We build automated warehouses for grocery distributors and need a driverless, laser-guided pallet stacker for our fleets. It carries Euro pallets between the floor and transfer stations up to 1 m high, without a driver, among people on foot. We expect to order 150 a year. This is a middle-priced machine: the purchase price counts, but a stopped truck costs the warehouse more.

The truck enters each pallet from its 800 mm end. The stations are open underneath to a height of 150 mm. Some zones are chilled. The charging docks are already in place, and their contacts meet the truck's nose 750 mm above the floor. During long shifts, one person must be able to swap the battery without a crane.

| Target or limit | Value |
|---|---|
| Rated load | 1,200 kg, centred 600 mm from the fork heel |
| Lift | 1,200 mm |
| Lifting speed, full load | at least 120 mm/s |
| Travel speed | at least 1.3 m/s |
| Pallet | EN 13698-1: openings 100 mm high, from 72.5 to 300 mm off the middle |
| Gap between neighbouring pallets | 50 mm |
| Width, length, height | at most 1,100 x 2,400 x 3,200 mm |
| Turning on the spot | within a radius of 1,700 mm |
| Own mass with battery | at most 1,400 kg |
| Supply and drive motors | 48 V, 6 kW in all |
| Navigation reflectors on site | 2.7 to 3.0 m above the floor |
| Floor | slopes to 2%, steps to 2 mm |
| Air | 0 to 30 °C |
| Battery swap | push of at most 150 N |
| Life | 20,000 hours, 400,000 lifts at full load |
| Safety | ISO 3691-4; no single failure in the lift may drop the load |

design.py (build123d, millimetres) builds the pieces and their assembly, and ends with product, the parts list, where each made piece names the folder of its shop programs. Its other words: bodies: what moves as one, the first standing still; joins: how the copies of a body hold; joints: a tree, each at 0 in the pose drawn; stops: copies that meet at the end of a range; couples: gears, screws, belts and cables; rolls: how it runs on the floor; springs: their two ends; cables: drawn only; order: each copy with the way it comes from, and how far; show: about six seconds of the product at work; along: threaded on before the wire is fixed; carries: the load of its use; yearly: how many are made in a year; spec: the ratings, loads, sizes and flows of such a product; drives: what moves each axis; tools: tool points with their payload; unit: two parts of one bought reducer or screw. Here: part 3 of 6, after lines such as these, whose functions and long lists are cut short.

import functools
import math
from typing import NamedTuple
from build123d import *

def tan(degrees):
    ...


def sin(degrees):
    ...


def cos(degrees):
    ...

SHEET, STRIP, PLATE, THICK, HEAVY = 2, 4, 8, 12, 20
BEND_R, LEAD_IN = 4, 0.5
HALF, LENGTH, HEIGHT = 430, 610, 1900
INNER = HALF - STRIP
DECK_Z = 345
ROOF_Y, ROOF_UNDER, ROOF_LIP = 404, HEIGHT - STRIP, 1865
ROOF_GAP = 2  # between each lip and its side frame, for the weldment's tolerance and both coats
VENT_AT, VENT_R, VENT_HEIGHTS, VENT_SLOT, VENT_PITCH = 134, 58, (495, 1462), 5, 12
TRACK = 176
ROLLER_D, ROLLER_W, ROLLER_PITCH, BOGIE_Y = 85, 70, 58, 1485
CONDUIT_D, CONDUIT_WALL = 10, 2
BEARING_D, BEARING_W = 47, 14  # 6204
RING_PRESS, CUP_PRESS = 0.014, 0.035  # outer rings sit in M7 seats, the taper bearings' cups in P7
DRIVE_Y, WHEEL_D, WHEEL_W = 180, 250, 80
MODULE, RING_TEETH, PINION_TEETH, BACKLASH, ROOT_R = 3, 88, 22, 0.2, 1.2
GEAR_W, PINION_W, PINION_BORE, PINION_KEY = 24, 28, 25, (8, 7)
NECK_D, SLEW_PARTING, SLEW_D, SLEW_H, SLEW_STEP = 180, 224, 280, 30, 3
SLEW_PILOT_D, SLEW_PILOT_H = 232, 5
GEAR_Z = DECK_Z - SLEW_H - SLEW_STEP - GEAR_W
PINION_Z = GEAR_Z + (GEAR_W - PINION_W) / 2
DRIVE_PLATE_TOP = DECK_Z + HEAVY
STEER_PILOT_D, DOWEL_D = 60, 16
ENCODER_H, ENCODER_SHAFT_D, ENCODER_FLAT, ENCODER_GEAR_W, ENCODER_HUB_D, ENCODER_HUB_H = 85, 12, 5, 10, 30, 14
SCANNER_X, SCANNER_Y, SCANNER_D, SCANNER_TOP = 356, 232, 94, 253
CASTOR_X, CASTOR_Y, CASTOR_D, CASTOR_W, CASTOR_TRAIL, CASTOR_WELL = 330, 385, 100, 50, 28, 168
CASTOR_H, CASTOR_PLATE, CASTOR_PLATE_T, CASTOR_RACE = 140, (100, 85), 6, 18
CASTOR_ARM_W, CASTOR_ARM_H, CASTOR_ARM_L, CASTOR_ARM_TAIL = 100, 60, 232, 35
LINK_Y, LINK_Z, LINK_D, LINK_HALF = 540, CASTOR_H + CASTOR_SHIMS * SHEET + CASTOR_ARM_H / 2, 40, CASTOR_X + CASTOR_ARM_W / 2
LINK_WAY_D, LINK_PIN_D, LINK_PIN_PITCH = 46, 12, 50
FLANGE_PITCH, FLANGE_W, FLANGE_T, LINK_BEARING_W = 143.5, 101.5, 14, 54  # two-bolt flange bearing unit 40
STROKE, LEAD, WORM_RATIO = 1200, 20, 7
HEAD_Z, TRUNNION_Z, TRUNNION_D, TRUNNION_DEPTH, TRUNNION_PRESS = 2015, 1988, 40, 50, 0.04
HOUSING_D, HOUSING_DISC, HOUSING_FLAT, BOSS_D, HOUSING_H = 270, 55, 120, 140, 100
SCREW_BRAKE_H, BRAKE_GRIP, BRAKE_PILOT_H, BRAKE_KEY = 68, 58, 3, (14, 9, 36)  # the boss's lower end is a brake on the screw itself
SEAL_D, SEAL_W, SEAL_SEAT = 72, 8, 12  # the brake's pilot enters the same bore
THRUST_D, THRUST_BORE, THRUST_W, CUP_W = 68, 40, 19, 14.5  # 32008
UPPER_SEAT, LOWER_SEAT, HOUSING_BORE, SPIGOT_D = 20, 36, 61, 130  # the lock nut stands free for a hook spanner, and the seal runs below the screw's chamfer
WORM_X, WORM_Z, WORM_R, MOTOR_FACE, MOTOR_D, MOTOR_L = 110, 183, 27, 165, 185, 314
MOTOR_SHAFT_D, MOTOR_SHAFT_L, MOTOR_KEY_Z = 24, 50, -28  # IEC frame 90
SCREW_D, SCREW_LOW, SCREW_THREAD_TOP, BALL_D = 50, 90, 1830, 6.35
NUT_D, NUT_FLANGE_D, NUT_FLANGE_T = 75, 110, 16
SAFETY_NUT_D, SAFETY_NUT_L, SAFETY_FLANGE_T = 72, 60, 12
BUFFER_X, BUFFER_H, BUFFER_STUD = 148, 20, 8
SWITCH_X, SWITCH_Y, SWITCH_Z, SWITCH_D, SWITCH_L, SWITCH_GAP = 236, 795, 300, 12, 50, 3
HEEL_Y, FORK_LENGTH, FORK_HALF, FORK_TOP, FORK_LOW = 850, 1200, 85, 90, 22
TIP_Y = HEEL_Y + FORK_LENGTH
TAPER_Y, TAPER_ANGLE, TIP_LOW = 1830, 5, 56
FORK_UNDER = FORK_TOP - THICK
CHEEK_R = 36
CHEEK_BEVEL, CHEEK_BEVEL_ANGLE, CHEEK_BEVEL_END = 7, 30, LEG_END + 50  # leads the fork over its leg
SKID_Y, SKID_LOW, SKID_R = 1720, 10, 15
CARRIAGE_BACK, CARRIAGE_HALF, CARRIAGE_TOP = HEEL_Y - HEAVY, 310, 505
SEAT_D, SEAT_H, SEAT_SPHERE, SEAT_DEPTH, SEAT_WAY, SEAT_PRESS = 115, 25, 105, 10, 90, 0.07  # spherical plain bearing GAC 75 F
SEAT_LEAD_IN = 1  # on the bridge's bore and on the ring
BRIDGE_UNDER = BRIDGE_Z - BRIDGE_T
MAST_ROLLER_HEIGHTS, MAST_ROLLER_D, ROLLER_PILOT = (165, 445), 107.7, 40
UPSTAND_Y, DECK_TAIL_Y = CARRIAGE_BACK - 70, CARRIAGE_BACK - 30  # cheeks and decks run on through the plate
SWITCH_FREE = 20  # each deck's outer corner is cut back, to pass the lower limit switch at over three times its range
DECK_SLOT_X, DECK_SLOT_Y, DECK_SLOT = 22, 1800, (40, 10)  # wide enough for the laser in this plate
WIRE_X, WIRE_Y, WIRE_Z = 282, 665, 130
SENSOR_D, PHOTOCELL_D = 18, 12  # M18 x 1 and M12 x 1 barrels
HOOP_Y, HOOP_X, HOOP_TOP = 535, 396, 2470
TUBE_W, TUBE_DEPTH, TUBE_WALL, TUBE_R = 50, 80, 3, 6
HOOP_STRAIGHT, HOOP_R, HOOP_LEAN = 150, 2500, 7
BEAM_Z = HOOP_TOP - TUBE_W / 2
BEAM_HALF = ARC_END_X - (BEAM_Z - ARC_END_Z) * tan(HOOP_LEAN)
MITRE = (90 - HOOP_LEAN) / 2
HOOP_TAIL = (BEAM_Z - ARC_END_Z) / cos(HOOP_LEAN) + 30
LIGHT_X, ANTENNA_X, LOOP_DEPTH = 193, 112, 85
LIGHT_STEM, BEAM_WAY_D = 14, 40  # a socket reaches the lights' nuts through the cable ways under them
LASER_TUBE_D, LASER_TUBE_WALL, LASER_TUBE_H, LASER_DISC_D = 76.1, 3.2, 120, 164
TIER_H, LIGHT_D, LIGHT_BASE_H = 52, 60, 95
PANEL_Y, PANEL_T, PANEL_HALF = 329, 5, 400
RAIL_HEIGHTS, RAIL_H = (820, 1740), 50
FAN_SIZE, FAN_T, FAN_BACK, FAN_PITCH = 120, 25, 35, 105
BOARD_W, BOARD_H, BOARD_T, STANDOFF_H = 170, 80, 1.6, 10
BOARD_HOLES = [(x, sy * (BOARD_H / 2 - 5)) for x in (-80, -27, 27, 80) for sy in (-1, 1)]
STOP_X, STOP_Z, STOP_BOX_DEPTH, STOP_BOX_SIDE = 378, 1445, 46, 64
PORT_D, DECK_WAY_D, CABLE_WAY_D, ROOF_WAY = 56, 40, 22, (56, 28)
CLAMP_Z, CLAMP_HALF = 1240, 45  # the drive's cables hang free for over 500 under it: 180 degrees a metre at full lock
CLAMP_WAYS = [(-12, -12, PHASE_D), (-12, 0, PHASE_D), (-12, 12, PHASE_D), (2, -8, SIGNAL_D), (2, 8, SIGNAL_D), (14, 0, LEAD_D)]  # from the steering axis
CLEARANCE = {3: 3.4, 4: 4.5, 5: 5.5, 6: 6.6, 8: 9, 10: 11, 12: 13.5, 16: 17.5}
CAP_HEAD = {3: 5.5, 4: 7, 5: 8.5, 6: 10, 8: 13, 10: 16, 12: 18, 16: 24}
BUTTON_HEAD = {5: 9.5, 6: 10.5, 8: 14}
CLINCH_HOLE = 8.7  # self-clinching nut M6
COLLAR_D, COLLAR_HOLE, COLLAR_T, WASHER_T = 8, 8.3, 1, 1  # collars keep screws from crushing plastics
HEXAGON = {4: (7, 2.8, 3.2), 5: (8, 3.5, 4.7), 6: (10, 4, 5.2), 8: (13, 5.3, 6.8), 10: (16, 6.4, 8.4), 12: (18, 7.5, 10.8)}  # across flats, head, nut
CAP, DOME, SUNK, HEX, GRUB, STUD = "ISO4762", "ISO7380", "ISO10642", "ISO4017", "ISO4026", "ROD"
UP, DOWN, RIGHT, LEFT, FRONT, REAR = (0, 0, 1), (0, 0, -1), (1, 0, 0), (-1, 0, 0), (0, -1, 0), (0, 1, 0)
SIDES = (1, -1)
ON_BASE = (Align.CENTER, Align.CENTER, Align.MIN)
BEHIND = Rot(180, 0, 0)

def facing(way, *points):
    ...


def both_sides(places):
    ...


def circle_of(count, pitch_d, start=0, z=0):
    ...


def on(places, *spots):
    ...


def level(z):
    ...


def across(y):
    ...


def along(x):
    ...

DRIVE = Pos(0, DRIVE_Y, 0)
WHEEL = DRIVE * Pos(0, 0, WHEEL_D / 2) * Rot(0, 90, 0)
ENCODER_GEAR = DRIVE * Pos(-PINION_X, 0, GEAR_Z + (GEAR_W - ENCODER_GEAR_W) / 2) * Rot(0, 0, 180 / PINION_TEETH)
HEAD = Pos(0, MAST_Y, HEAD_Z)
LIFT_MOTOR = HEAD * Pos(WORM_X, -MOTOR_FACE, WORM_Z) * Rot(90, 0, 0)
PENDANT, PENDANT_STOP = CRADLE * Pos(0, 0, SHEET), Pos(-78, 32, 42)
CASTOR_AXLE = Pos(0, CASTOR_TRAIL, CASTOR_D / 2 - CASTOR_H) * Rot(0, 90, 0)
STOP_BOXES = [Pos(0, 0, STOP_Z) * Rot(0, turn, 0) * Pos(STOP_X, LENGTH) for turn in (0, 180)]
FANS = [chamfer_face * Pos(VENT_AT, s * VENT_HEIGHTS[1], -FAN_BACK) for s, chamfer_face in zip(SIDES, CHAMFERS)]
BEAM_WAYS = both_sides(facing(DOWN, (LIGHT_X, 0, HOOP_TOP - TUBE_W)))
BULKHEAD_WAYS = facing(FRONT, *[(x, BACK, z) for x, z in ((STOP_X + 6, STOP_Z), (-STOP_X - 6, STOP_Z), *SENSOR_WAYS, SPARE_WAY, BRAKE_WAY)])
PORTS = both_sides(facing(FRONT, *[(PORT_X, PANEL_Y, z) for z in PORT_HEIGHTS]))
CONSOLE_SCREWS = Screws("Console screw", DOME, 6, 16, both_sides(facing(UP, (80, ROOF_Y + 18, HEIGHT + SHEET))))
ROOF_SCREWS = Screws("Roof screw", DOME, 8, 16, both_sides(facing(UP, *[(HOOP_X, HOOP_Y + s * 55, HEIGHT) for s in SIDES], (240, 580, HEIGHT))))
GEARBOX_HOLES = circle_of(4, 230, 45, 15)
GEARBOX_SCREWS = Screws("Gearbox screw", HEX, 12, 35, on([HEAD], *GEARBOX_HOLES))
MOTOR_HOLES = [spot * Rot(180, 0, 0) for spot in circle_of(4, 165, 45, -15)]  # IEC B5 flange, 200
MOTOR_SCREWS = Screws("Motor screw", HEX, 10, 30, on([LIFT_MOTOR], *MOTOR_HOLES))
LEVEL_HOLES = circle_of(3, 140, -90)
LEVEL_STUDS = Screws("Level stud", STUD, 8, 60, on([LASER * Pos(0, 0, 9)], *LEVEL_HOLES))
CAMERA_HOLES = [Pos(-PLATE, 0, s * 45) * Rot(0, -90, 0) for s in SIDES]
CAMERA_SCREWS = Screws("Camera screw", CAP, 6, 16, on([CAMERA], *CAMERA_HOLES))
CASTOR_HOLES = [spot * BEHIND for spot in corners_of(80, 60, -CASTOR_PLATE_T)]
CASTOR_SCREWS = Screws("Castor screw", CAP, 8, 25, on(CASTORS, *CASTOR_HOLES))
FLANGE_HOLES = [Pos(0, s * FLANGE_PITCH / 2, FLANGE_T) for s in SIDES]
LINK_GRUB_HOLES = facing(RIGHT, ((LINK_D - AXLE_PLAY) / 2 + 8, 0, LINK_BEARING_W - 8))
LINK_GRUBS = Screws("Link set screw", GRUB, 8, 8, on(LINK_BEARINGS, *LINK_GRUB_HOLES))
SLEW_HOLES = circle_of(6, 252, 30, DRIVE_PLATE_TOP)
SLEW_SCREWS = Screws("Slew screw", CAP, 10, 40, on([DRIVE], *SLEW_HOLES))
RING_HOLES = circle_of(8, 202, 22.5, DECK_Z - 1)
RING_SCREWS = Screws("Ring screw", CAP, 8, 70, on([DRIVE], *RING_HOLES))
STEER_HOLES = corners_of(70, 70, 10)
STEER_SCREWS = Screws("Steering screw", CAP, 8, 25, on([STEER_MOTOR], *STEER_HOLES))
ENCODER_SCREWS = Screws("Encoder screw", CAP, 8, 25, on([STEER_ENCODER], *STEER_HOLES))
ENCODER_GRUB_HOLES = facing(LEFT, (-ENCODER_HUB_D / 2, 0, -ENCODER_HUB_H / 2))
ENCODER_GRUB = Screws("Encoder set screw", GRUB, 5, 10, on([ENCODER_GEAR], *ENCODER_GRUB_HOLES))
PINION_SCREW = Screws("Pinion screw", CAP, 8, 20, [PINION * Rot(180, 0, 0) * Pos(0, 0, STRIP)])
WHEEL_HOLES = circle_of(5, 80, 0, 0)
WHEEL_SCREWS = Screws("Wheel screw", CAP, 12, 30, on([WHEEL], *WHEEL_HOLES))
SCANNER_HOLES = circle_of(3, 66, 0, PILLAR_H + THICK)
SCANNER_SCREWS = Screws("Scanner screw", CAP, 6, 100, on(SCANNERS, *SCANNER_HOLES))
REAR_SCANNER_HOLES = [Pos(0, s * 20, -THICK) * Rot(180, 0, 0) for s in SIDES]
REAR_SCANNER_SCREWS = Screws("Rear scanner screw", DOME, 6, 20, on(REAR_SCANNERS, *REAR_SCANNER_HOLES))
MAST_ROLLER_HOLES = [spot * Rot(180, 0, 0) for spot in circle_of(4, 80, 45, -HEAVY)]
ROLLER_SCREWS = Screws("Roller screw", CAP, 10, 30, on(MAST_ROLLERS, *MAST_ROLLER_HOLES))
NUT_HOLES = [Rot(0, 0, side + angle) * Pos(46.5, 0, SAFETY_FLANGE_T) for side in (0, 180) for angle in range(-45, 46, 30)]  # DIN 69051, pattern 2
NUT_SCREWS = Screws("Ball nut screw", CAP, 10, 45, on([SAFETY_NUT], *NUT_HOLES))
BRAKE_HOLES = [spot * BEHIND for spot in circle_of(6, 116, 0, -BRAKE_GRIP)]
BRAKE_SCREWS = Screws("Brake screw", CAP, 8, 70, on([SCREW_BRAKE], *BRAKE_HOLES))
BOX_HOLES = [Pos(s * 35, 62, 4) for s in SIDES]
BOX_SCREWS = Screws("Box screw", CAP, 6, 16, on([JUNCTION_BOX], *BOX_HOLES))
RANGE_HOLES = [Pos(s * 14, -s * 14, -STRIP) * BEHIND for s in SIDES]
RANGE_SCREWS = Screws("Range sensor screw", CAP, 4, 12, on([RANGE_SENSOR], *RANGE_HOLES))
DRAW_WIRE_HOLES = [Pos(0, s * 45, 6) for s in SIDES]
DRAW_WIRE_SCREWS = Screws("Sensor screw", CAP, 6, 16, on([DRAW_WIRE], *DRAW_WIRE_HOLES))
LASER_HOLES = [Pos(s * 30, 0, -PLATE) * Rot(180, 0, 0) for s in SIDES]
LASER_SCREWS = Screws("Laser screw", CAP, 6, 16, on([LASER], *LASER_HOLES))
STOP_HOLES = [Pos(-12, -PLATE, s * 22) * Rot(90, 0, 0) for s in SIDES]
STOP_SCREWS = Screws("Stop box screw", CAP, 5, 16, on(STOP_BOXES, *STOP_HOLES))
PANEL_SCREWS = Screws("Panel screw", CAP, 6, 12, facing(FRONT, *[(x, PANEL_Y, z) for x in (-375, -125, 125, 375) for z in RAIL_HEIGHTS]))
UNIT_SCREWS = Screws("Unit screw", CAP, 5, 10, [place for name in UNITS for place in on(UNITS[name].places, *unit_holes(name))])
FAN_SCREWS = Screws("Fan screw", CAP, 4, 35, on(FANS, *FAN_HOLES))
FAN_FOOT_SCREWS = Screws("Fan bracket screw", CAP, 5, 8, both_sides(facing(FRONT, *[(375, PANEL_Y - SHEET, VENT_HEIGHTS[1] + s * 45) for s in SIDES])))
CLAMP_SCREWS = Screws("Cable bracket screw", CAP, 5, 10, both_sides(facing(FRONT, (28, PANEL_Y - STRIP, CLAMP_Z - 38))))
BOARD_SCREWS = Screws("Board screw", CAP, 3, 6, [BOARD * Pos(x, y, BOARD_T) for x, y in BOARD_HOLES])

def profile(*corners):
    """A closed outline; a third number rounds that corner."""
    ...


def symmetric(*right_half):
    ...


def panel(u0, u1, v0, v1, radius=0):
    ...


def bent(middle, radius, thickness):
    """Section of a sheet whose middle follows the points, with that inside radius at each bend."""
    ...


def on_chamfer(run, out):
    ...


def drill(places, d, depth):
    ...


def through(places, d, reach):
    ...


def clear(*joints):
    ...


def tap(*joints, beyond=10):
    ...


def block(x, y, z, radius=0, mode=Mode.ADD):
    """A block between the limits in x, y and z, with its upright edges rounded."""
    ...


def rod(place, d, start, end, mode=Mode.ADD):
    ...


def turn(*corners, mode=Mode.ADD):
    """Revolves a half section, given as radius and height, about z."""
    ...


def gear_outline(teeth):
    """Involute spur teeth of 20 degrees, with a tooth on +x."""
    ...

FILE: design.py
def make_wire_arm():
    with BuildPart() as part:
        with BuildSketch(level(WIRE_Z - PLATE)):
            add(profile((WIRE_X - 12, CARRIAGE_BACK), (WIRE_X - 12, WIRE_Y - 14, 8), (WIRE_X + 12, WIRE_Y - 14, 8), (WIRE_X + 24, CARRIAGE_BACK)))
            with Locations((WIRE_X, WIRE_Y)):
                Circle(4, mode=Mode.SUBTRACT)
        extrude(amount=PLATE)
    return part.part


def fork_half_width(y):
    return FORK_HALF - (y - TAPER_Y) * tan(TAPER_ANGLE)


def make_fork_deck():
    with BuildPart() as part:
        with BuildSketch(level(FORK_UNDER)):
            tail = FORK_HALF - THICK
            add(symmetric((tail, DECK_TAIL_Y), (tail, CARRIAGE_BACK), (FORK_HALF, CARRIAGE_BACK), (FORK_HALF, TAPER_Y), (fork_half_width(TIP_Y), TIP_Y, 8)))
            add(panel(SWITCH_X - TRACK - SWITCH_FREE, FORK_HALF, UPSTAND_Y, SWITCH_Y + SWITCH_FREE, THICK / 2), mode=Mode.SUBTRACT)
            with Locations(*[(s * DECK_SLOT_X, DECK_SLOT_Y) for s in SIDES]):
                SlotOverall(*DECK_SLOT, rotation=90, mode=Mode.SUBTRACT)
            with Locations((0, BOGIE_Y)):
                RectangleRounded(90, 236, 8, mode=Mode.SUBTRACT)  # the load rollers reach into it
        extrude(amount=THICK)
    return part.part


def fork_cheek(side, bevelled=True):
    with BuildPart() as part:
        x, run = FORK_HALF - THICK / 2, (TIP_Y - THICK - 0.6 - TAPER_Y) / cos(TAPER_ANGLE)
        nose = Plane((x, TAPER_Y, 0), x_dir=(-sin(TAPER_ANGLE), cos(TAPER_ANGLE), 0), z_dir=(cos(TAPER_ANGLE), sin(TAPER_ANGLE), 0))
        with BuildSketch(level(FORK_LOW)):
            add(bent([(x, CARRIAGE_BACK), (x, TAPER_Y), tuple(nose.from_local_coords((run, 0)))[:2]], CHEEK_R, THICK))
        extrude(amount=FORK_UNDER - FORK_LOW)
        with BuildSketch(along(FORK_HALF - THICK)):  # the upstand, which bears on the back of the carriage plate
            add(profile((CARRIAGE_BACK, FORK_LOW), (CARRIAGE_BACK, BRIDGE_UNDER), (CARRIAGE_BACK - 25, BRIDGE_UNDER), (UPSTAND_Y, 140, 30), (UPSTAND_Y, FORK_LOW, 30)))
        extrude(amount=THICK)
        with BuildSketch(nose):
            add(profile((10, FORK_LOW), (run, FORK_LOW), (run, TIP_LOW)))
        extrude(amount=THICK, both=True, mode=Mode.SUBTRACT)
        if bevelled:
            with BuildSketch(across(CHEEK_BEVEL_END)):
                inside = FORK_HALF - THICK
                add(profile((inside, FORK_LOW), (inside + CHEEK_BEVEL * tan(CHEEK_BEVEL_ANGLE), FORK_LOW), (inside, FORK_LOW + CHEEK_BEVEL)))
            extrude(amount=CHEEK_BEVEL_END - UPSTAND_Y, mode=Mode.SUBTRACT)
        if side < 0:
            mirror(about=Plane.YZ, mode=Mode.REPLACE)
    return part.part

def make_right_fork_cheek():
    return fork_cheek(1)


def make_left_fork_cheek():
    return fork_cheek(-1)


def make_fork_tip():
    with BuildPart() as part:
        with BuildSketch(across(TIP_Y)):
            half = round(fork_half_width(TIP_Y)) - 2
            add(symmetric((half, TIP_LOW, 6), (half, FORK_UNDER)))
            with Locations((0, (TIP_LOW + FORK_UNDER) / 2)):
                Circle(PHOTOCELL_D / 2, mode=Mode.SUBTRACT)
        extrude(amount=THICK)
    return part.part


def make_fork_skid():
    with BuildPart() as part:
        with BuildSketch(Plane.YZ):
            with Locations((SKID_Y, SKID_LOW + SKID_R)):
                Circle(SKID_R)
            add(panel(SKID_Y - 3 * SKID_R, SKID_Y + 3 * SKID_R, FORK_UNDER - 10, FORK_UNDER))
            make_hull()
        extrude(amount=THICK / 2, both=True)
    return part.part


def make_fork_conduit():
    with BuildPart() as part:
        with BuildSketch():
            Circle(CONDUIT_D / 2)
            Circle(CONDUIT_D / 2 - CONDUIT_WALL, mode=Mode.SUBTRACT)
        extrude(amount=DECK_SLOT_Y - DECK_TAIL_Y)
    return part.part


# ---- Roof and hoop
def make_roof():
    with BuildPart() as part:
        with BuildSketch(across(LENGTH)):
            x, z = INNER + ROOF_GAP + STRIP / 2, HEIGHT - STRIP / 2
            add(bent([(-x, ROOF_LIP), (-x, z), (x, z), (x, ROOF_LIP)], BEND_R, STRIP))
        extrude(amount=LENGTH - ROOF_Y)
        with BuildSketch(level(HEIGHT)):
            with Locations(*[(s * (HOOP_X - 5), HOOP_Y) for s in SIDES]):
                SlotOverall(ROOF_WAY[0] + 4, ROOF_WAY[1] + 4, rotation=90)  # cables into the hoop
        extrude(amount=-STRIP, mode=Mode.SUBTRACT)
        clear(ROOF_SCREWS, CONSOLE_SCREWS)
    return part.part


def tube_section():
    with BuildSketch() as sketch:
        RectangleRounded(TUBE_W, TUBE_DEPTH, TUBE_R)
        RectangleRounded(TUBE_W - 2 * TUBE_WALL, TUBE_DEPTH - 2 * TUBE_WALL, TUBE_R - TUBE_WALL, mode=Mode.SUBTRACT)
    return sketch.sketch


def mitre_plane(side):
    return Plane((side * BEAM_HALF, 0, BEAM_Z), z_dir=(-side * cos(MITRE), 0, sin(MITRE)))


def make_hoop_post():
    with BuildPart() as part:
        with BuildLine(Plane.XZ):
            foot = Line((HOOP_X, HEIGHT), (HOOP_X, HEIGHT + HOOP_STRAIGHT))
            arc = JernArc(foot @ 1, foot % 1, HOOP_R, HOOP_LEAN)
            PolarLine(arc @ 1, HOOP_TAIL, 90 + HOOP_LEAN)
        with BuildSketch(Plane((HOOP_X, 0, HEIGHT))):
            add(tube_section())
        sweep()
        split(bisect_by=mitre_plane(1), keep=Keep.BOTTOM)
    return part.part


def make_hoop_beam():
    with BuildPart() as part:
        with BuildSketch(Plane((0, 0, BEAM_Z), x_dir=UP, z_dir=RIGHT)):
            add(tube_section())
        extrude(amount=HALF, both=True)
        for s in SIDES:
            split(bisect_by=mitre_plane(s), keep=Keep.TOP)
        drill(both_sides([Pos(ANTENNA_X, 0, HOOP_TOP)]), 16.5, TUBE_W)
        drill(both_sides([Pos(LIGHT_X, 0, HOOP_TOP)]), 20.5, 2 * TUBE_WALL)
        drill([Pos(0, 0, HOOP_TOP)], CABLE_WAY_D, 2 * TUBE_WALL)  # cable ways
        drill(BEAM_WAYS, BEAM_WAY_D, 2 * TUBE_WALL)
    return part.part


def make_hoop_gusset():
    with BuildPart() as part:
        with BuildSketch(Plane.XZ):
            x = HOOP_X - TUBE_W / 2
            add(profile((x, HEIGHT), (x, HEIGHT + 90), (x - 6, HEIGHT + 90), (x - 90, HEIGHT + 6), (x - 90, HEIGHT)))
        extrude(amount=STRIP / 2, both=True)
    return part.part


def make_laser_post():
    with BuildPart() as part:
        with BuildSketch():
            Circle(LASER_TUBE_D / 2)
            Circle(LASER_TUBE_D / 2 - LASER_TUBE_WALL, mode=Mode.SUBTRACT)
        extrude(amount=LASER_TUBE_H)
    return part.part


def make_laser_flange():
    with BuildPart() as part:
        with BuildSketch():
            Circle(LASER_DISC_D / 2)
            Circle(20, mode=Mode.SUBTRACT)
        extrude(amount=PLATE)
        through(LEVEL_HOLES, CLEARANCE[LEVEL_STUDS.d], PLATE)
    return part.part


def make_levelling_plate():
    with BuildPart() as part:
        with BuildSketch():
            Circle(LASER_DISC_D / 2)
        extrude(amount=-PLATE)
        drill(LEVEL_HOLES, CLEARANCE[LEVEL_STUDS.d], PLATE)
        drill(LASER_HOLES, CLEARANCE[LASER_SCREWS.d], PLATE)
    return part.part


# ---- Electrical panel
def make_electrical_panel():
    with BuildPart() as part:
        with BuildSketch(across(PANEL_Y + PANEL_T)):
            add(panel(-PANEL_HALF, PANEL_HALF, RAIL_HEIGHTS[0] - RAIL_H / 2, RAIL_HEIGHTS[1] + RAIL_H / 2, 10))
        extrude(amount=PANEL_T)
        drill(PORTS, PORT_D, PANEL_T)
        clear(PANEL_SCREWS)
        tap(UNIT_SCREWS, FAN_FOOT_SCREWS, CLAMP_SCREWS)
        tap(BOARD_SCREWS, beyond=20)
    return part.part


def make_fan_bracket():
    with BuildPart() as part:
        with BuildSketch(level(VENT_HEIGHTS[1])):
            depth, foot_y = -FAN_BACK - SHEET / 2, PANEL_Y - SHEET / 2
            knee = on_chamfer(VENT_AT + 91, depth)
            add(bent([on_chamfer(VENT_AT - 68, depth), knee, (knee[0], foot_y), (390, foot_y)], BEND_R, SHEET))
        extrude(amount=68, both=True)
        through(FANS[:1], FAN_SIZE - 6, 5)
        clear(FAN_SCREWS, FAN_FOOT_SCREWS)
    return part.part


def make_cable_bracket():
    with BuildPart() as part:
        with BuildSketch(along(-CLAMP_HALF)):
            y, z = PANEL_Y - STRIP / 2, CLAMP_Z - STRIP / 2
            add(bent([(y, CLAMP_Z - 55), (y, z), (DRIVE_Y - 42, z)], BEND_R, STRIP))
        extrude(amount=2 * CLAMP_HALF)
        drill([DRIVE * Pos(0, 0, CLAMP_Z)], PORT_D, STRIP)
        clear(CLAMP_SCREWS)
    return part.part


def make_interface_board():
    with BuildPart() as part:
        with BuildSketch():
            Rectangle(BOARD_W, BOARD_H)
            with Locations(*BOARD_HOLES):
                Circle(1.6, mode=Mode.SUBTRACT)
        extrude(amount=BOARD_T)
    return part.part


# ---- Standard parts
def hexagon(across_flats, start, end, mode=Mode.ADD):
    with BuildSketch(level(start)) as sketch:
        RegularPolygon(across_flats / 2, 6, major_radius=False)
    extrude(sketch.sketch, end - start, dir=UP, mode=mode)


@functools.cache
def make_screw(standard, d, length):
    with BuildPart() as part:
        turn((0, 0), (d / 2, 0), (d / 2, 0.6 - length), (d / 2 - 0.6, -length), (0, -length))
        if standard == CAP:
            r = CAP_HEAD[d] / 2
            turn((0, 0), (r, 0), (r, 0.9 * d), (r - 0.1 * d, d), (0, d))
            hexagon(0.8 * d, 0.45 * d, d, Mode.SUBTRACT)
        elif standard == DOME:
            r = BUTTON_HEAD[d] / 2
            turn((0, 0), (r, 0), (r, 0.1 * d), (0.75 * r, 0.4 * d), (0.4 * r, 0.55 * d), (0, 0.55 * d))
            hexagon(0.55 * d, 0.2 * d, d, Mode.SUBTRACT)
        elif standard == SUNK:
            turn((0, 0), (1.12 * d, 0), (d / 2, -0.62 * d), (0, -0.62 * d))
            hexagon(0.6 * d, -0.4 * d, 0, Mode.SUBTRACT)
        elif standard == HEX:
            hexagon(HEXAGON[d][0], 0, HEXAGON[d][1])
        elif standard == GRUB:
            hexagon(d / 2, -d / 2, 0, Mode.SUBTRACT)
    return part.part


def make_nut(d, height=None):
    with BuildPart() as part:
        hexagon(HEXAGON[d][0], 0, height or HEXAGON[d][2])
        through([Pos()], d, 20)
    return part.part


def make_fan_nut():
    with BuildPart() as part:
        add(make_nut(4))
        turn((2, 3.2), (3.3, 3.2), (2.8, 5), (2, 5))
    return part.part


def make_clinch_nut():
    with BuildPart() as part:
        turn((3, -0.9), (CLINCH_HOLE / 2, -0.9), (CLINCH_HOLE / 2, 0), (5.5, 0), (5.5, 4), (3, 4))
    return part.part


def make_ring_nut(d, across_flats):
    with BuildPart() as part:
        hexagon(across_flats, -6, 0)
        through([Pos()], d, 10)
    return part.part


def make_sleeve(bore, outside, height):
    with BuildPart() as part:
        Cylinder(outside / 2, height, align=ON_BASE)
        through([Pos()], bore, height)
    return part.part


def make_collar(length):
    with BuildPart() as part:
        turn((3.2, 0), (8, 0), (8, -COLLAR_T), (COLLAR_D / 2, -COLLAR_T), (COLLAR_D / 2, -COLLAR_T - length), (3.2, -COLLAR_T - length))
    return part.part


def grommet_section(hole_d, wall):
    r = hole_d / 2
    return (r - 1.5, 2, 1), (r + 3, 2, 1), (r + 3, 0), (r - 0.05, 0), (r - 0.05, -wall - 0.05), (r + 0.6, -wall - 0.05), (r - 0.5, -wall - 3), (r - 1.5, -wall - 3)


def make_grommet(hole_d, wall):
    with BuildPart() as part:
        turn(*grommet_section(hole_d, wall))
    return part.part


def make_oval_grommet(length, width, wall):
    run, section = (length - width) / 2, Plane.YZ * profile(*grommet_section(width, wall))
    with BuildPart() as part:
        for end in (Rot(0, 0, angle) * Pos(-run) for angle in (0, 180)):
            extrude(end * section, 2 * run, dir=-end.position.normalized())
            revolve(end * section, Axis(end.position, UP), 180)
    return part.part


def make_cable_clamp():
    with BuildPart() as part:
        turn(*grommet_section(PORT_D, STRIP))
        rod(Pos(), PORT_D - 2, -STRIP - 2, 1)
        for x, y, d in CLAMP_WAYS:
            through([Pos(x, y)], d, 10)
    return part.part


def make_dowel():
    with BuildPart() as part:
        Cylinder(DOWEL_D / 2, 30, align=ON_BASE)
        chamfer(part.edges().filter_by(GeomType.CIRCLE), 0.8)
    return part.part


def key_shape(width, height, length, shaft_d, sunk):
    """A DIN 6885 key along z about z = 0, where it lies in the +x side of its shaft."""
    with BuildPart() as part:
        with BuildSketch(along(shaft_d / 2 - sunk)):
            SlotOverall(length, width, rotation=90)
        extrude(amount=height)
    return part.part


def make_pinion_key():
    return key_shape(*PINION_KEY, 22, PINION_BORE, 4)


def make_screw_key():
    return key_shape(10, 8, 90, 35, 5)


def make_motor_key():
    return key_shape(8, 7, 40, MOTOR_SHAFT_D, 4)


def make_brake_key():
    return key_shape(*BRAKE_KEY, SCREW_D, 5.5)


def make_shoulder_screw(d, length, thread_d):  # ISO 7379
    with BuildPart() as part:
        r, thread, tip, top = d / 2, thread_d / 2, -thread_d - 6, length + d / 2 + 3
        turn((0, tip), (thread - 1, tip), (thread, tip + 1), (thread, 0), (r, 0), (r, length), (1.5 * r, length), (1.5 * r, top, 1), (0, top))
        hexagon(r, top - 6, top, Mode.SUBTRACT)
    return part.part


def make_link_pin():  # ISO 8752
    with BuildPart() as part:
        Cylinder(LINK_PIN_D / 2, CASTOR_ARM_H)
        chamfer(part.edges().filter_by(GeomType.CIRCLE), 1)
        through([Pos()], LINK_PIN_D - 5, CASTOR_ARM_H)
        block((0, LINK_PIN_D), (-0.5, 0.5), (-CASTOR_ARM_H, CASTOR_ARM_H), mode=Mode.SUBTRACT)
    return part.part


def make_lug(width, thickness, barrel_d, offset, length):
    with BuildPart() as part:
        with BuildSketch():
            Circle(width / 2)
            add(panel(0, offset, -barrel_d / 2, barrel_d / 2))
            Circle(3.2, mode=Mode.SUBTRACT)
        extrude(amount=thickness)
        rod(Pos(offset), barrel_d, 0, length)
        rod(Pos(offset), 0.7 * barrel_d, thickness, length, Mode.SUBTRACT)
    return part.part


def make_buffer():
    with BuildPart() as part:
        turn((0, -10), (BUFFER_STUD / 2, -10), (BUFFER_STUD / 2, 0), (15, 0), (15, BUFFER_H, 3), (0, BUFFER_H))
    return part.part


def make_standoff():
    with BuildPart() as part:
        hexagon(5.5, -STANDOFF_H, 0)
        rod(Pos(), 3, -STANDOFF_H - 6, -STANDOFF_H)
        drill([Pos()], 3, 7)
    return part.part


# ---- Bought wheels and drives
def make_load_roller():
    with BuildPart() as part:
        r, half, seat = ROLLER_D / 2, ROLLER_W / 2, (BEARING_D - RING_PRESS) / 2
        turn((seat, half), (r, half, 3), (r, -half, 3), (seat, -half), (seat, BEARING_W - half), (20, BEARING_W - half), (20, half - BEARING_W), (seat, half - BEARING_W))
    return part.part


def make_castor_plate():
    with BuildPart() as part:
        with BuildSketch():
            RectangleRounded(*CASTOR_PLATE, 8)
        extrude(amount=-CASTOR_PLATE_T)
        rod(Pos(), 76, -CASTOR_RACE, 0)
        rod(Pos(), 30.1, -CASTOR_RACE, -2, Mode.SUBTRACT)
        drill(CASTOR_HOLES, CLEARANCE[CASTOR_SCREWS.d], CASTOR_PLATE_T)
    return part.part


def make_castor_fork():
    with BuildPart() as part:
        axle_z, crown, inside = CASTOR_AXLE.position.Z, -CASTOR_RACE - 16, CASTOR_W / 2 + 1
        rod(Pos(), 30, -CASTOR_RACE, -2)
        rod(Pos(), 76, crown, -CASTOR_RACE)
        for x in (-inside - 5, inside):
            extrude(along(x) * profile((-20, crown + 2), (20, crown + 2), (CASTOR_TRAIL + 18, axle_z - 16, 12), (CASTOR_TRAIL - 18, axle_z - 16, 12)), 5, dir=RIGHT)
        rod(CASTOR_AXLE, 15, -inside - 5, inside + 5)
    return part.part


def make_castor_wheel():
    with BuildPart() as part:
        r, half = CASTOR_D / 2, CASTOR_W / 2
        turn((7.55, -half - 0.5), (20, -half - 0.5), (20, -half), (r, -half, 4), (r, half, 4), (20, half), (20, half + 0.5), (7.55, half + 0.5))
    return part.part


def make_link_bearing():
    with BuildPart() as part:
        with BuildSketch():
            Circle(FLANGE_W / 2)
            with Locations(*[(0, hole.position.Y) for hole in FLANGE_HOLES]):
                Circle(15.5)
            make_hull()
        extrude(amount=FLANGE_T)
        rod(Pos(), FLANGE_W - 4, 0, 34)
        turn((0, 0), (27.05, 0), (27.05, 12), (33.05, 12), (33.05, 32), (27.05, 32), (27.05, 34), (0, 34), mode=Mode.SUBTRACT)
        drill(FLANGE_HOLES, 14, FLANGE_T)
    return part.part


def make_link_bearing_ring():
    with BuildPart() as part:
        bore = LINK_D / 2
        turn((bore, 5), (27, 5), (27, 12.05), (33, 12.05), (33, 31.95), (27, 31.95), (27, LINK_BEARING_W), (bore, LINK_BEARING_W))
        drill(LINK_GRUB_HOLES, LINK_GRUBS.d, 2 * LINK_GRUBS.length)
    return part.part


def make_gear_case():
    with BuildPart() as part:
        r, axle_z = SLEW_PARTING / 2, WHEEL_D / 2
        turn((0, WHEEL_D + 6), (r - 16, WHEEL_D + 6), (r, GEAR_Z - 22), (r, GEAR_Z), (NECK_D / 2 - 0.03, GEAR_Z), (NECK_D / 2 - 0.03, DECK_Z + 6), (NECK_D / 2 - 1, DECK_Z + 7), (0, DECK_Z + 7))
        extrude(along(-112) * symmetric((62, axle_z - 62, 52), (42, GEAR_Z - 22)), 66, dir=RIGHT)
        axle = DRIVE.inverse() * WHEEL
        rod(axle, 90, -120, -112)
        rod(axle, 45.1, -108, -46, Mode.SUBTRACT)
        drill(RING_HOLES, RING_SCREWS.d, RING_SCREWS.length + 4)
    return part.part


MOTOR_TOP = 620
TRACTION_GLANDS, GLAND_H = [Rot(0, 0, 180 + a) * Pos(74, 0, MOTOR_TOP) for a in (-22, 0, 22)], 30


def make_traction_motor():
    with BuildPart() as part:
        turn((0, DECK_Z + 7), (85, DECK_Z + 7), (85, DECK_Z + 40), (78, DECK_Z + 40), (78, MOTOR_TOP - 35), (85, MOTOR_TOP - 35), (85, MOTOR_TOP, 3), (0, MOTOR_TOP))
        with Locations((0, 0, DECK_Z + 40)):
            with PolarLocations(80, 20):
                Box(8, 5, MOTOR_TOP - DECK_Z - 75, align=ON_BASE)
        for gland in TRACTION_GLANDS:  # they grip the phases, so that no twist reaches a terminal
            rod(gland, 18, -3, GLAND_H - 8)
            rod(gland, 14, 0, GLAND_H)
    return part.part


def make_traction_brake():
    with BuildPart() as part:
        turn((0, 0), (64, 0), (64, 10), (58, 10), (58, 18), (64, 18), (64, 60, 4), (0, 60))
    return part.part


def make_traction_encoder():
    with BuildPart() as part:
        turn((0, 0), (29, 0), (29, 36, 3), (0, 36))
        for s in SIDES:  # one plug for the inverter, one for the safety controller
            rod(Pos(0, s * 10), 14, 36, 46)
    return part.part


def make_wheel_hub():
    with BuildPart() as part:
        turn((0, -108), (22.5, -108), (22.5, -44), (54, -44), (54, -12), (24.97, -12), (24.97, -1), (24, 0), (0, 0))
        drill(WHEEL_HOLES, WHEEL_SCREWS.d, WHEEL_SCREWS.length + 6)
    return part.part


def make_wheel_centre():
    with BuildPart() as part:
        half = WHEEL_W / 2
        turn((25, -12), (88, -12, 5), (92, -half), (100, -half), (100, half), (92, half), (88, 0, 5), (25, 0))
        drill(WHEEL_HOLES, CLEARANCE[WHEEL_SCREWS.d], 12)
    return part.part


def make_tyre():
    with BuildPart() as part:
        half = WHEEL_W / 2
        turn((100, -half), (WHEEL_D / 2, -half, 6), (WHEEL_D / 2, half, 6), (100, half))
    return part.part


def make_slewing_inner_ring():
    with BuildPart() as part:
        r, low, top, mid = SLEW_PARTING / 2 - 0.05, DECK_Z - SLEW_H - SLEW_STEP, DECK_Z - 1, DECK_Z - SLEW_H / 2
        turn((NECK_D / 2, low), (r, low), (r, mid - 5), (r + 5, mid), (r, mid + 5), (r, top), (NECK_D / 2, top))
        drill(RING_HOLES, CLEARANCE[RING_SCREWS.d], RING_SCREWS.length)
    return part.part


def make_slewing_outer_ring():
    with BuildPart() as part:
        r, low, mid = SLEW_PARTING / 2, DECK_Z - SLEW_H, DECK_Z - SLEW_H / 2
        pilot, top = SLEW_PILOT_D / 2 - 0.08, DECK_Z + SLEW_PILOT_H
        turn((SLEW_D / 2, low), (r, low), (r, mid - 5), (r + 5, mid), (r, mid + 5), (r, top), (pilot - 1, top), (pilot, top - 1), (pilot, DECK_Z), (SLEW_D / 2, DECK_Z))
        drill(SLEW_HOLES, SLEW_SCREWS.d, SLEW_SCREWS.length + 6)
    return part.part


def make_steering_reducer():
    with BuildPart() as part:
        block((-45, 45), (-45, 45), (0, 10), 6)
        turn((0, -12), (STEER_PILOT_D / 2 - 1, -12), (STEER_PILOT_D / 2 - 0.03, -11), (STEER_PILOT_D / 2 - 0.03, 0), (40, 0), (40, 100), (0, 100))
        rod(Pos(), 30.1, -12, 30, Mode.SUBTRACT)
        drill(STEER_HOLES, CLEARANCE[STEER_SCREWS.d], 10)
    return part.part


def make_steering_motor():
    with BuildPart() as part:
        turn((0, 0), (38, 0), (38, 115), (33, 115), (33, 150, 4), (9, 150), (9, 165), (0, 165))
    return part.part


def make_steering_shaft():
    with BuildPart() as part:
        r, top = PINION_BORE / 2 - 0.01, DRIVE_PLATE_TOP + 30 - PINION_Z
        turn((0, 0.5), (r - 0.5, 0.5), (r, 1), (r, PINION_W), (15, PINION_W), (15, top), (0, top))
        with Locations((0, 0, PINION_W / 2)):
            add(make_pinion_key(), mode=Mode.SUBTRACT)
        rod(Pos(), PINION_SCREW.d, 0, 20, Mode.SUBTRACT)
    return part.part


def make_steering_encoder():
    with BuildPart() as part:
        pilot = STEER_PILOT_D / 2 - 0.03
        block((-45, 45), (-45, 45), (0, 10), 6)
        turn((0, -12), (pilot - 1, -12), (pilot, -11), (pilot, 0), (30, 0), (30, ENCODER_H - 12, 3), (7, ENCODER_H - 12), (7, ENCODER_H), (0, ENCODER_H))
        rod(Pos(), ENCODER_SHAFT_D + 0.1, -12, 30, Mode.SUBTRACT)
        drill(STEER_HOLES, CLEARANCE[ENCODER_SCREWS.d], 10)
    return part.part


def make_encoder_shaft():
    with BuildPart() as part:
        r, low, top = ENCODER_SHAFT_D / 2 - 0.01, -ENCODER_HUB_H, DRIVE_PLATE_TOP + 30 - ENCODER_GEAR.position.Z
        turn((0, low), (r - LEAD_IN, low), (r, low + LEAD_IN), (r, top), (0, top))
        block((-r - 1, -ENCODER_FLAT), (-r, r), (low, 0), mode=Mode.SUBTRACT)
    return part.part


def make_encoder_gear():
    with BuildPart() as part:
        with BuildSketch():
            add(gear_outline(PINION_TEETH))
        extrude(amount=ENCODER_GEAR_W)
        rod(Pos(), ENCODER_HUB_D, -ENCODER_HUB_H, 0)
        through([Pos()], ENCODER_SHAFT_D, ENCODER_HUB_H)
        drill(ENCODER_GRUB_HOLES, ENCODER_GRUB.d, ENCODER_HUB_D / 2)
    return part.part


def make_mast_roller_stud():
    with BuildPart() as part:
        pilot = ROLLER_PILOT / 2 - 0.02
        turn((0, -15), (pilot - 1, -15), (pilot, -14), (pilot, 0), (50, 0), (50, 11.8), (35, 11.8), (35, 42.2), (39, 42.2), (39, 43.2), (12, 43.2), (12, 44.7), (0, 44.7))
        drill(MAST_ROLLER_HOLES, ROLLER_SCREWS.d, HEAVY + 11.8)
    return part.part


def make_mast_roller():
    with BuildPart() as part:
        turn((35.03, 12), (MAST_ROLLER_D / 2, 12, 3), (MAST_ROLLER_D / 2, 42, 3), (35.03, 42))
    return part.part


LOWER_BEARING_Z = HEAD_Z - HOUSING_H + LOWER_SEAT - THRUST_W
UPPER_BEARING_Z = HEAD_Z - UPPER_SEAT
SCREW_KEY_Z = HEAD_Z + WORM_Z
BRAKE_KEY_Z = HEAD_Z - HOUSING_H - SCREW_BRAKE_H / 2


def ball_groove():
    """One turn of the screw's right-handed track."""
    with BuildPart() as part:
        with BuildLine():
            Helix(LEAD, LEAD, SCREW_D / 2)
        with BuildSketch(Plane.XZ):
            with Locations((SCREW_D / 2, 0)):
                Circle(BALL_D / 2)
        sweep(is_frenet=True)
    return part.part


def make_ball_screw():  # both bearing cones slide onto its h6 journal; the seal rides up a chamfer
    with BuildPart() as part:
        r, journal, neck, top = SCREW_D / 2, THRUST_BORE / 2, UPPER_BEARING_Z + THRUST_W + 12, SCREW_KEY_Z + 60
        turn((0, SCREW_LOW), (r - 2, SCREW_LOW), (r, SCREW_LOW + 2), (r, LOWER_BEARING_Z - 4), (r - 1.5, LOWER_BEARING_Z), (journal, LOWER_BEARING_Z), (journal, neck), (17.49, neck + 2), (17.49, top - 1), (16.5, top), (0, top))
        with Locations((0, 0, SCREW_KEY_Z)):
            add(make_screw_key(), mode=Mode.SUBTRACT)
        with Locations((0, 0, BRAKE_KEY_Z)):
            add(make_brake_key(), mode=Mode.SUBTRACT)
        with Locations(*[Pos(0, 0, z) * Rot(0, 0, 90) for z in range(SCREW_LOW - LEAD // 2, SCREW_THREAD_TOP - LEAD, LEAD)]):
            add(ball_groove(), mode=Mode.SUBTRACT)
    return part.part


def make_ball_nut():  # DIN 69051
    with BuildPart() as part:
        bore, rim = SCREW_D / 2 + 0.05, NUT_FLANGE_D / 2
        turn((bore, -90), (NUT_D / 2 - 1, -90), (NUT_D / 2, -89), (NUT_D / 2, 0), (rim, 0), (rim, NUT_FLANGE_T), (bore, NUT_FLANGE_T))
        rod(facing(REAR, (0, 50, 8))[0], 7, 0, 18)  # grease nipple
        drill(on([Pos(0, 0, NUT_FLANGE_T)], *NUT_HOLES), CLEARANCE[NUT_SCREWS.d], SAFETY_FLANGE_T + NUT_FLANGE_T)
    return part.part


def make_safety_nut():  # its solid thread runs 1 clear in the screw's groove, and takes the load if the balls are lost
    with BuildPart() as part:
        bore, rim, r = SCREW_D / 2 + 0.05, NUT_FLANGE_D / 2, SAFETY_NUT_D / 2
        turn((bore, 0), (rim, 0), (rim, SAFETY_FLANGE_T), (r, SAFETY_FLANGE_T), (r, SAFETY_NUT_L, 2), (bore, SAFETY_NUT_L))
        drill(NUT_HOLES, CLEARANCE[NUT_SCREWS.d], SAFETY_FLANGE_T)
    return part.part


SCREW_BRAKE_GLAND = Rot(0, 0, 205) * Pos(BOSS_D / 2, 0, -SCREW_BRAKE_H / 2) * Rot(0, 90, 0)


def make_screw_brake():
    with BuildPart() as part:
        r, pilot, bore, low = BOSS_D / 2, SEAL_D / 2 - 0.03, SCREW_D / 2 + 6, -SCREW_BRAKE_H
        turn((bore, BRAKE_PILOT_H), (pilot - LEAD_IN, BRAKE_PILOT_H), (pilot, BRAKE_PILOT_H - LEAD_IN), (pilot, 0), (r, 0), (r, low, 3), (bore, low))
        rod(Pos(), 72.1, low + 10, -10, Mode.SUBTRACT)
        rod(Pos(), 102, low + 24, -24, Mode.SUBTRACT)
        rod(SCREW_BRAKE_GLAND, 14, -2, 16)
        drill(BRAKE_HOLES, CLEARANCE[BRAKE_SCREWS.d], SCREW_BRAKE_H)
        drill(on(BRAKE_HOLES, BEHIND), CAP_HEAD[BRAKE_SCREWS.d] + 2, SCREW_BRAKE_H - BRAKE_GRIP)
    return part.part


def make_brake_hub():
    with BuildPart() as part:
        bore, end = SCREW_D / 2 + 0.01, SCREW_BRAKE_H / 2 - 10.1
        turn((bore + 1, -end), (36, -end), (36, -9.7), (50, -9.7), (50, 9.7), (36, 9.7), (36, end), (bore, end), (bore, 1 - end))
        block((0, SCREW_D / 2 + 3.8), (-BRAKE_KEY[0] / 2, BRAKE_KEY[0] / 2), (-end, end), mode=Mode.SUBTRACT)
    return part.part


def seat_sphere(mode):
    with Locations((0, 0, -7.5)):
        Sphere(SEAT_SPHERE / 2, mode=mode)


def make_seat_inner_ring():
    with BuildPart() as part:
        add(make_sleeve(NUT_D + 0.03, SEAT_D, SEAT_H - 2))
        seat_sphere(Mode.INTERSECT)
    return part.part


def make_seat_outer_ring():
    with BuildPart() as part:
        rod(Pos(), SEAT_D, 4, SEAT_H)
        chamfer(part.edges().sort_by(Axis.Z)[-1], SEAT_LEAD_IN)
        seat_sphere(Mode.SUBTRACT)
    return part.part


def make_bearing_cone():
    with BuildPart() as part:
        turn((THRUST_BORE / 2, 0), (25, 0), (30, THRUST_W), (THRUST_BORE / 2, THRUST_W))
    return part.part


def make_bearing_cup():
    with BuildPart() as part:
        turn((25.02, 0), (THRUST_D / 2, 0), (THRUST_D / 2, CUP_W), (25.02 + 5 * CUP_W / THRUST_W, CUP_W))
    return part.part


def make_lock_nut():  # KM8
    with BuildPart() as part:
        turn((20, 0), (25, 0), (29, 2), (29, 9), (20, 9))
        with PolarLocations(29, 4):
            Box(5, 6, 20, mode=Mode.SUBTRACT)
    return part.part

def make_gearbox():
    """Size 110 worm gearbox with output flange, about its output axis."""
    worm = HEAD.inverse() * LIFT_MOTOR
    low, top = WORM_Z - 78, WORM_Z + 78
    with BuildPart() as part:
        turn((0, -4), (SPIGOT_D / 2 - 0.03, -4), (SPIGOT_D / 2 - 0.03, 0), (HOUSING_D / 2, 0), (HOUSING_D / 2, 15), (92, 15, 6), (92, low), (0, low))
        with Locations((0, 0, 15)):
            with PolarLocations(93, 8, 22.5):
                Box(10, 9, low - 15, align=ON_BASE)
        block((-112, 150), (-102, 102), (low + 8, top - 8), 30)
        for z in (low, top - 30):  # mounting rails, with their lugs
            block((-125, 190), (55, 118), (z, z + 30), 10)
            block((-125, -20), (-112, 118), (z, z + 30), 10)
        turn((0, low), (100, low), (100, top), (75, top), (75, top + 8, 3), (0, top + 8))
        for head in circle_of(6, 174, 30, top):  # screws of the top cover
            rod(head, 13, 0, 8)
        for x in (-75, 0):  # ribs between the rails
            block((x - 4, x + 4), (95, 114), (low + 20, top - 20))
        block((150, 182), (90, 102), (low + 20, top - 20))
        rod(worm, 124, -MOTOR_FACE - 124, -60)
        for head in circle_of(4, 84, 0, -MOTOR_FACE - 124):  # screws of the worm's end cover
            rod(worm * head, 13, -5, 0)
        for y in (-45, 45):  # oil level and drain plugs
            rod(facing(RIGHT, (WORM_X + 56, y, WORM_Z))[0], 18, 0, 12)
        rod(worm, 96, -60, -15)
        rod(worm, 200, -15, 0)
        rod(worm, SPIGOT_D, -4, 0, Mode.SUBTRACT)
        rod(worm, 40.1, -MOTOR_FACE - 110, 0, Mode.SUBTRACT)
        rod(worm, 58, -MOTOR_FACE - 40.2, -MOTOR_FACE + 40.2, Mode.SUBTRACT)
        rod(Pos(), 100, -4, low - 12, Mode.SUBTRACT)
        rod(Pos(), 60.1, 0, top - 6, Mode.SUBTRACT)
        rod(Pos(), 180, WORM_Z - 20.2, WORM_Z + 20.2, Mode.SUBTRACT)
        drill(GEARBOX_HOLES, CLEARANCE[GEARBOX_SCREWS.d], 15)
        drill(on([worm], *MOTOR_HOLES), CLEARANCE[MOTOR_SCREWS.d], 15)
        drill(facing(REAR, *[(x, 118, z) for x in (-105, -45, 110, 170) for z in (low + 15, top - 15)]) + facing(FRONT, *[(-108, -112, z) for z in (low + 15, top - 15)]), 14, 12)
        drill(facing(RIGHT, *[(190, 92, z) for z in (low + 15, top - 15)]), 14, 10)
        drill([Pos(0, 0, top + 8)], 16, 12)
    return part.part


def make_worm_wheel():
    with BuildPart() as part:
        turn((17.5, -80), (30, -80), (30, -20), (88, -20), (88, 20), (30, 20), (30, 70), (17.5, 70))
        Torus(WORM_X, WORM_R + 0.3, mode=Mode.SUBTRACT)
        block((0, 20.8), (-5, 5), (-80, 70), mode=Mode.SUBTRACT)
    return part.part


def make_worm():
    with BuildPart() as part:
        mid, bore, floor = -MOTOR_FACE, MOTOR_SHAFT_D / 2, -MOTOR_SHAFT_L - 4
        turn((bore, -5), (20, -5), (20, mid + 40), (WORM_R, mid + 40), (WORM_R, mid - 40), (20, mid - 40), (20, mid - 108), (0, mid - 108), (0, floor), (bore, floor))
        block((0, bore + 3.3), (-4, 4), (floor, -5), mode=Mode.SUBTRACT)
    return part.part


LIFT_STUDS = [Rot(0, 0, a) * Pos(MOTOR_D / 2 - 2, 0, MOTOR_L - 32) * Rot(0, 90, 0) for a in (30, 6, -18, -42)]
BRAKE_GLAND = Rot(0, 0, -25) * Pos(74, 0, 45) * Rot(0, 90, 0)


def make_lift_motor():
    with BuildPart() as part:
        r = MOTOR_D / 2
        turn((0, -3.5), (SPIGOT_D / 2 - 0.03, -3.5), (SPIGOT_D / 2 - 0.03, 0), (100, 0), (100, 20), (r - 2, 20), (r - 2, MOTOR_L - 55), (r, MOTOR_L - 55), (r, MOTOR_L, 4), (0, MOTOR_L))
        for stud in LIFT_STUDS:
            rod(stud, 22, 0, 22)
        rod(Pos(), 35.1, -4, MOTOR_L - 10, Mode.SUBTRACT)
        rod(Pos(), 111, 49.8, 250.2, Mode.SUBTRACT)
        drill(MOTOR_HOLES, MOTOR_SCREWS.d, MOTOR_SCREWS.length + 3)
        for head in circle_of(8, 166, 22.5, MOTOR_L):  # screws of the end shield
            rod(head, 10, 0, 5)
            drill([head * Pos(0, 0, 5)], 5, 3)
    return part.part


def make_lift_rotor():
    with BuildPart() as part:
        r, end = MOTOR_SHAFT_D / 2 - 0.01, -MOTOR_SHAFT_L
        turn((0, end), (r - 1, end), (r, end + 1), (r, -3), (17.5, -3), (17.5, 50), (55, 50), (55, 250), (17.5, 250), (17.5, MOTOR_L - 12), (0, MOTOR_L - 12))
        with Locations((0, 0, MOTOR_KEY_Z)):
            add(make_motor_key(), mode=Mode.SUBTRACT)
    return part.part


def make_lift_brake():
    with BuildPart() as part:
        turn((0, 0), (74, 0), (74, 12), (70, 12), (70, 18), (74, 18), (74, 62, 5), (0, 62))
        for head in circle_of(3, 132, 20, 40):  # its three screws lie in scallops
            rod(head * Pos(head.position.X / 4, head.position.Y / 4), 52, 0, 22, Mode.SUBTRACT)
            rod(head, 13, 0, 8)
        rod(BRAKE_GLAND, 14, -2, 16)
    return part.part


def make_lubricator():
    with BuildPart() as part:
        turn((0, -10), (8, -10), (8, 0), (22, 0), (22, 22), (0, 22))
        block((-52, 52), (-38, 38), (22, 104), 6)
    return part.part


def make_lubricator_cap():
    with BuildPart() as part:
        turn((0, 0), (15, 0), (15, 16), (19, 16), (19, 42, 3), (0, 42))
    return part.part


# ---- Bought sensors, lamps and controls
def make_scanner():
    with BuildPart() as part:
        turn((0, 10), (7, 10), (7, 0), (SCANNER_D / 2, 0, 4), (SCANNER_D / 2, -90, 4), (0, -90))
        drill(SCANNER_HOLES, SCANNER_SCREWS.d, SCANNER_SCREWS.length + 4)
    return part.part


def make_scanner_optics():
    with BuildPart() as part:
        turn((0, 0), (42, 0), (35, -44), (38, -44), (38, -52, 3), (0, -52))
    return part.part


def make_scanner_lamp():
    with BuildPart() as part:
        turn((0, 0), (9, 0), (9, 1.5, 1), (0, 1.5))
    return part.part


def make_rear_scanner():
    with BuildPart() as part:
        turn((0, 0), (34, 0), (34, 84, 3), (25, 84), (30, 112), (31, 112), (31, 119, 2), (0, 119))
        drill(REAR_SCANNER_HOLES, REAR_SCANNER_SCREWS.d, REAR_SCANNER_SCREWS.length + 4)
    return part.part


def make_laser_housing():
    with BuildPart() as part:
        with BuildSketch():
            add(profile((-57.5, -45), (57.5, -45), (57.5, 60, 57), (-57.5, 60, 57)))
        extrude(amount=168)
        rod(Pos(-57.5, -20, 22) * Rot(0, -90, 0), 16, 0, 20)
        drill(LASER_HOLES, LASER_SCREWS.d, LASER_SCREWS.length + 4)
    return part.part


def make_laser_back():
    with BuildPart() as part:
        block((-57.5, 57.5), (-61, -45), (0, 180), 3)
        for seat in facing(FRONT, *[(s * 44, -61, 166) for s in SIDES]):
            drill([seat], 14, 5)
            rod(seat, 9, -5, -1)
        for seat in facing(FRONT, *[(s * 50, -61, z) for s in SIDES for z in (45, 125)]):  # the back's own four screws
            drill([seat], 8, 3)
            rod(seat, 5.5, -3, -0.5)
    return part.part


def make_laser_head():
    with BuildPart() as part:
        turn((0, 0), (52, 0), (52, 14), (34, 22), (31, 22), (31, 60, 8), (0, 60))
    return part.part


def bayonet(z, mode):
    """The collar by which each tier of a stack light locks into the one under it."""
    turn((0, z), (22, z), (22, z - 4), (25, z - 4), (25, z - 8), (0, z - 8), mode=mode)


def make_light_base():
    with BuildPart() as part:
        r = LIGHT_D / 2
        turn((0, -LIGHT_STEM), (10, -LIGHT_STEM), (10, 0), (r, 0), (r, 54), (r - 1, 55), (r, 56), (r, LIGHT_BASE_H), (0, LIGHT_BASE_H))
        bayonet(LIGHT_BASE_H, Mode.SUBTRACT)
    return part.part


def make_light_tier():
    with BuildPart() as part:
        r = LIGHT_D / 2
        turn((0, 0), (r - 1, 0), (r, 1), (r, TIER_H - 1), (r - 1, TIER_H), (0, TIER_H))
        bayonet(0, Mode.ADD)
        bayonet(TIER_H, Mode.SUBTRACT)
    return part.part


def make_sounder():
    with BuildPart() as part:
        r = LIGHT_D / 2
        turn((0, 0), (r, 0), (r, 68), (r + 3, 76), (r + 3, 82, 2), (0, 82))
        bayonet(0, Mode.ADD)
        for wall in ((-r - 1, 6 - r), (r - 6, r + 1)):  # four sound slots
            block((-15, 15), wall, (30, 37), mode=Mode.SUBTRACT)
            block(wall, (-15, 15), (30, 37), mode=Mode.SUBTRACT)
    return part.part


def make_antenna():
    with BuildPart() as part:
        turn((0, -TUBE_W - 12), (8, -TUBE_W - 12), (8, 0), (32, 0), (32, 8), (27, 10), (25, 44, 20), (0, 44))
    return part.part


def make_barrel_sensor(d, length):
    with BuildPart() as part:
        turn((0, -length), (d / 2, -length), (d / 2, 0, 0.5), (0, 0))
    return part.part


def make_pallet_sensor():
    with BuildPart() as part:
        turn((0, -40), (SENSOR_D / 2, -40), (SENSOR_D / 2, 0), (32, 0), (32, 6, 1), (0, 6))
    return part.part


def make_range_sensor():
    with BuildPart() as part:
        block((-21, 21), (-22, 22), (0, 18), 3)
        drill([Pos(0, s * 9, 18) for s in SIDES], 12, 1)
        drill(RANGE_HOLES, RANGE_SCREWS.d, RANGE_SCREWS.length + 2)
    return part.part


def make_camera():
    with BuildPart() as part:
        block((0, 90), (-32, 32), (-80, 80), 5)
        drill(facing(REAR, (45, 32, 35), (45, 32, -35)), 40, 3)
        drill(CAMERA_HOLES, CAMERA_SCREWS.d, CAMERA_SCREWS.length + 4)
    return part.part


def make_draw_wire_sensor():
    with BuildPart() as part:
        block((-26, 26), (-54, 54), (0, 6), 5)
        block((-26, 26), (-34, 34), (6, 66), 8)
        drill(DRAW_WIRE_HOLES, CLEARANCE[DRAW_WIRE_SCREWS.d], 6)
    return part.part


def make_junction_box():
    with BuildPart() as part:
        block((-57, 57), (-41, 41), (-17, 42), 5)
        block((-50, 50), (41, 72), (0, 4), 4)
        for y in (-24, 0, 24):
            rod(Pos(-57, y, 0) * Rot(0, -90, 0), 16, 0, 22)
        drill(BOX_HOLES, CLEARANCE[BOX_SCREWS.d], 4)
    return part.part


def make_stop_box():
    with BuildPart() as part:
        extrude(along(-STOP_BOX_DEPTH / 2) * panel(0, STOP_BOX_SIDE, -STOP_BOX_SIDE / 2, STOP_BOX_SIDE / 2, 6), STOP_BOX_DEPTH, dir=RIGHT)
        drill(STOP_HOLES, STOP_SCREWS.d, STOP_SCREWS.length + 4)
        drill([STOP_BOXES[0].inverse() * BULKHEAD_WAYS[0]], CABLE_WAY_D + 4, PLATE + 5)  # knock-out
    return part.part


def mushroom():
    turn((0, 0), (14, 0), (14, 16), (20, 22), (20, 34, 6), (0, 34))


def make_side_stop_button():
    with BuildPart() as part:
        mushroom()
    return part.part


def switch_body(above=0):
    turn((0, 0), (11, 0), (11, -16 - above), (10, -16 - above), (10, -52), (0, -52))


def make_stop_button():
    with BuildPart() as part:
        mushroom()
        switch_body(1)
    return part.part


def make_push_button():
    with BuildPart() as part:
        turn((0, 0), (15, 0), (15, 10, 1), (12, 10), (12, 8), (11, 8), (11, 12, 2), (0, 12))
        switch_body()
    return part.part


def make_key_switch():
    with BuildPart() as part:
        turn((0, 0), (15, 0), (15, 12), (11, 14), (11, 22), (0, 22))
        extrude(along(-1.5) * profile((-4, 22), (4, 22), (11, 30, 3), (11, 48, 6), (-11, 48, 6), (-11, 30, 3)), 3, dir=RIGHT)
        switch_body()
    return part.part


def make_pendant_socket():
    with BuildPart() as part:
        turn((0, 0), (16, 0), (16, 6), (12, 6), (12, 30), (7, 45), (0, 45))
        switch_body()
    return part.part


def make_pendant():
    with BuildPart() as part:
        with BuildSketch():
            add(symmetric((92, -62, 22), (104, 0, 80), (92, 62, 22)))
        extrude(amount=42)
        fillet(part.edges().filter_by(Plane.XY), 8)
        block((-58, 58), (-32, 44), (39, 42), 3, Mode.SUBTRACT)
        add(make_pendant_screen(), mode=Mode.SUBTRACT)
        with Locations(PENDANT_STOP):
            add(make_pendant_stop(), mode=Mode.SUBTRACT)
        for x, y in ((-78, -22), (-78, 2), (78, -22), (78, 2), (78, 26)):
            block((x - 8, x + 8), (y - 8, y + 8), (42, 43.5), 3)
        block((-14, 14), (-62, -58), (20, 32), mode=Mode.SUBTRACT)  # the service port between its screws, and the seams of the grips
        drill(facing(FRONT, *[(s * 26, -62, 26) for s in SIDES]), 5, 3)
        for x in (-48, 48):
            block((x - 2, x + 2), (-62, -60), (10, 34), mode=Mode.SUBTRACT)
        block((-50, -10), (62, 66), (14, 28))  # the enabling switch
    return part.part


def make_pendant_stop():
    with BuildPart() as part:
        turn((0, -8), (10, -8), (10, -4), (8, -4), (8, 5), (12, 8), (12, 14, 3), (0, 14))
    return part.part


def make_pendant_screen():
    with BuildPart() as part:
        block((-61, 61), (-35, 47), (38, 40), 3)
    return part.part
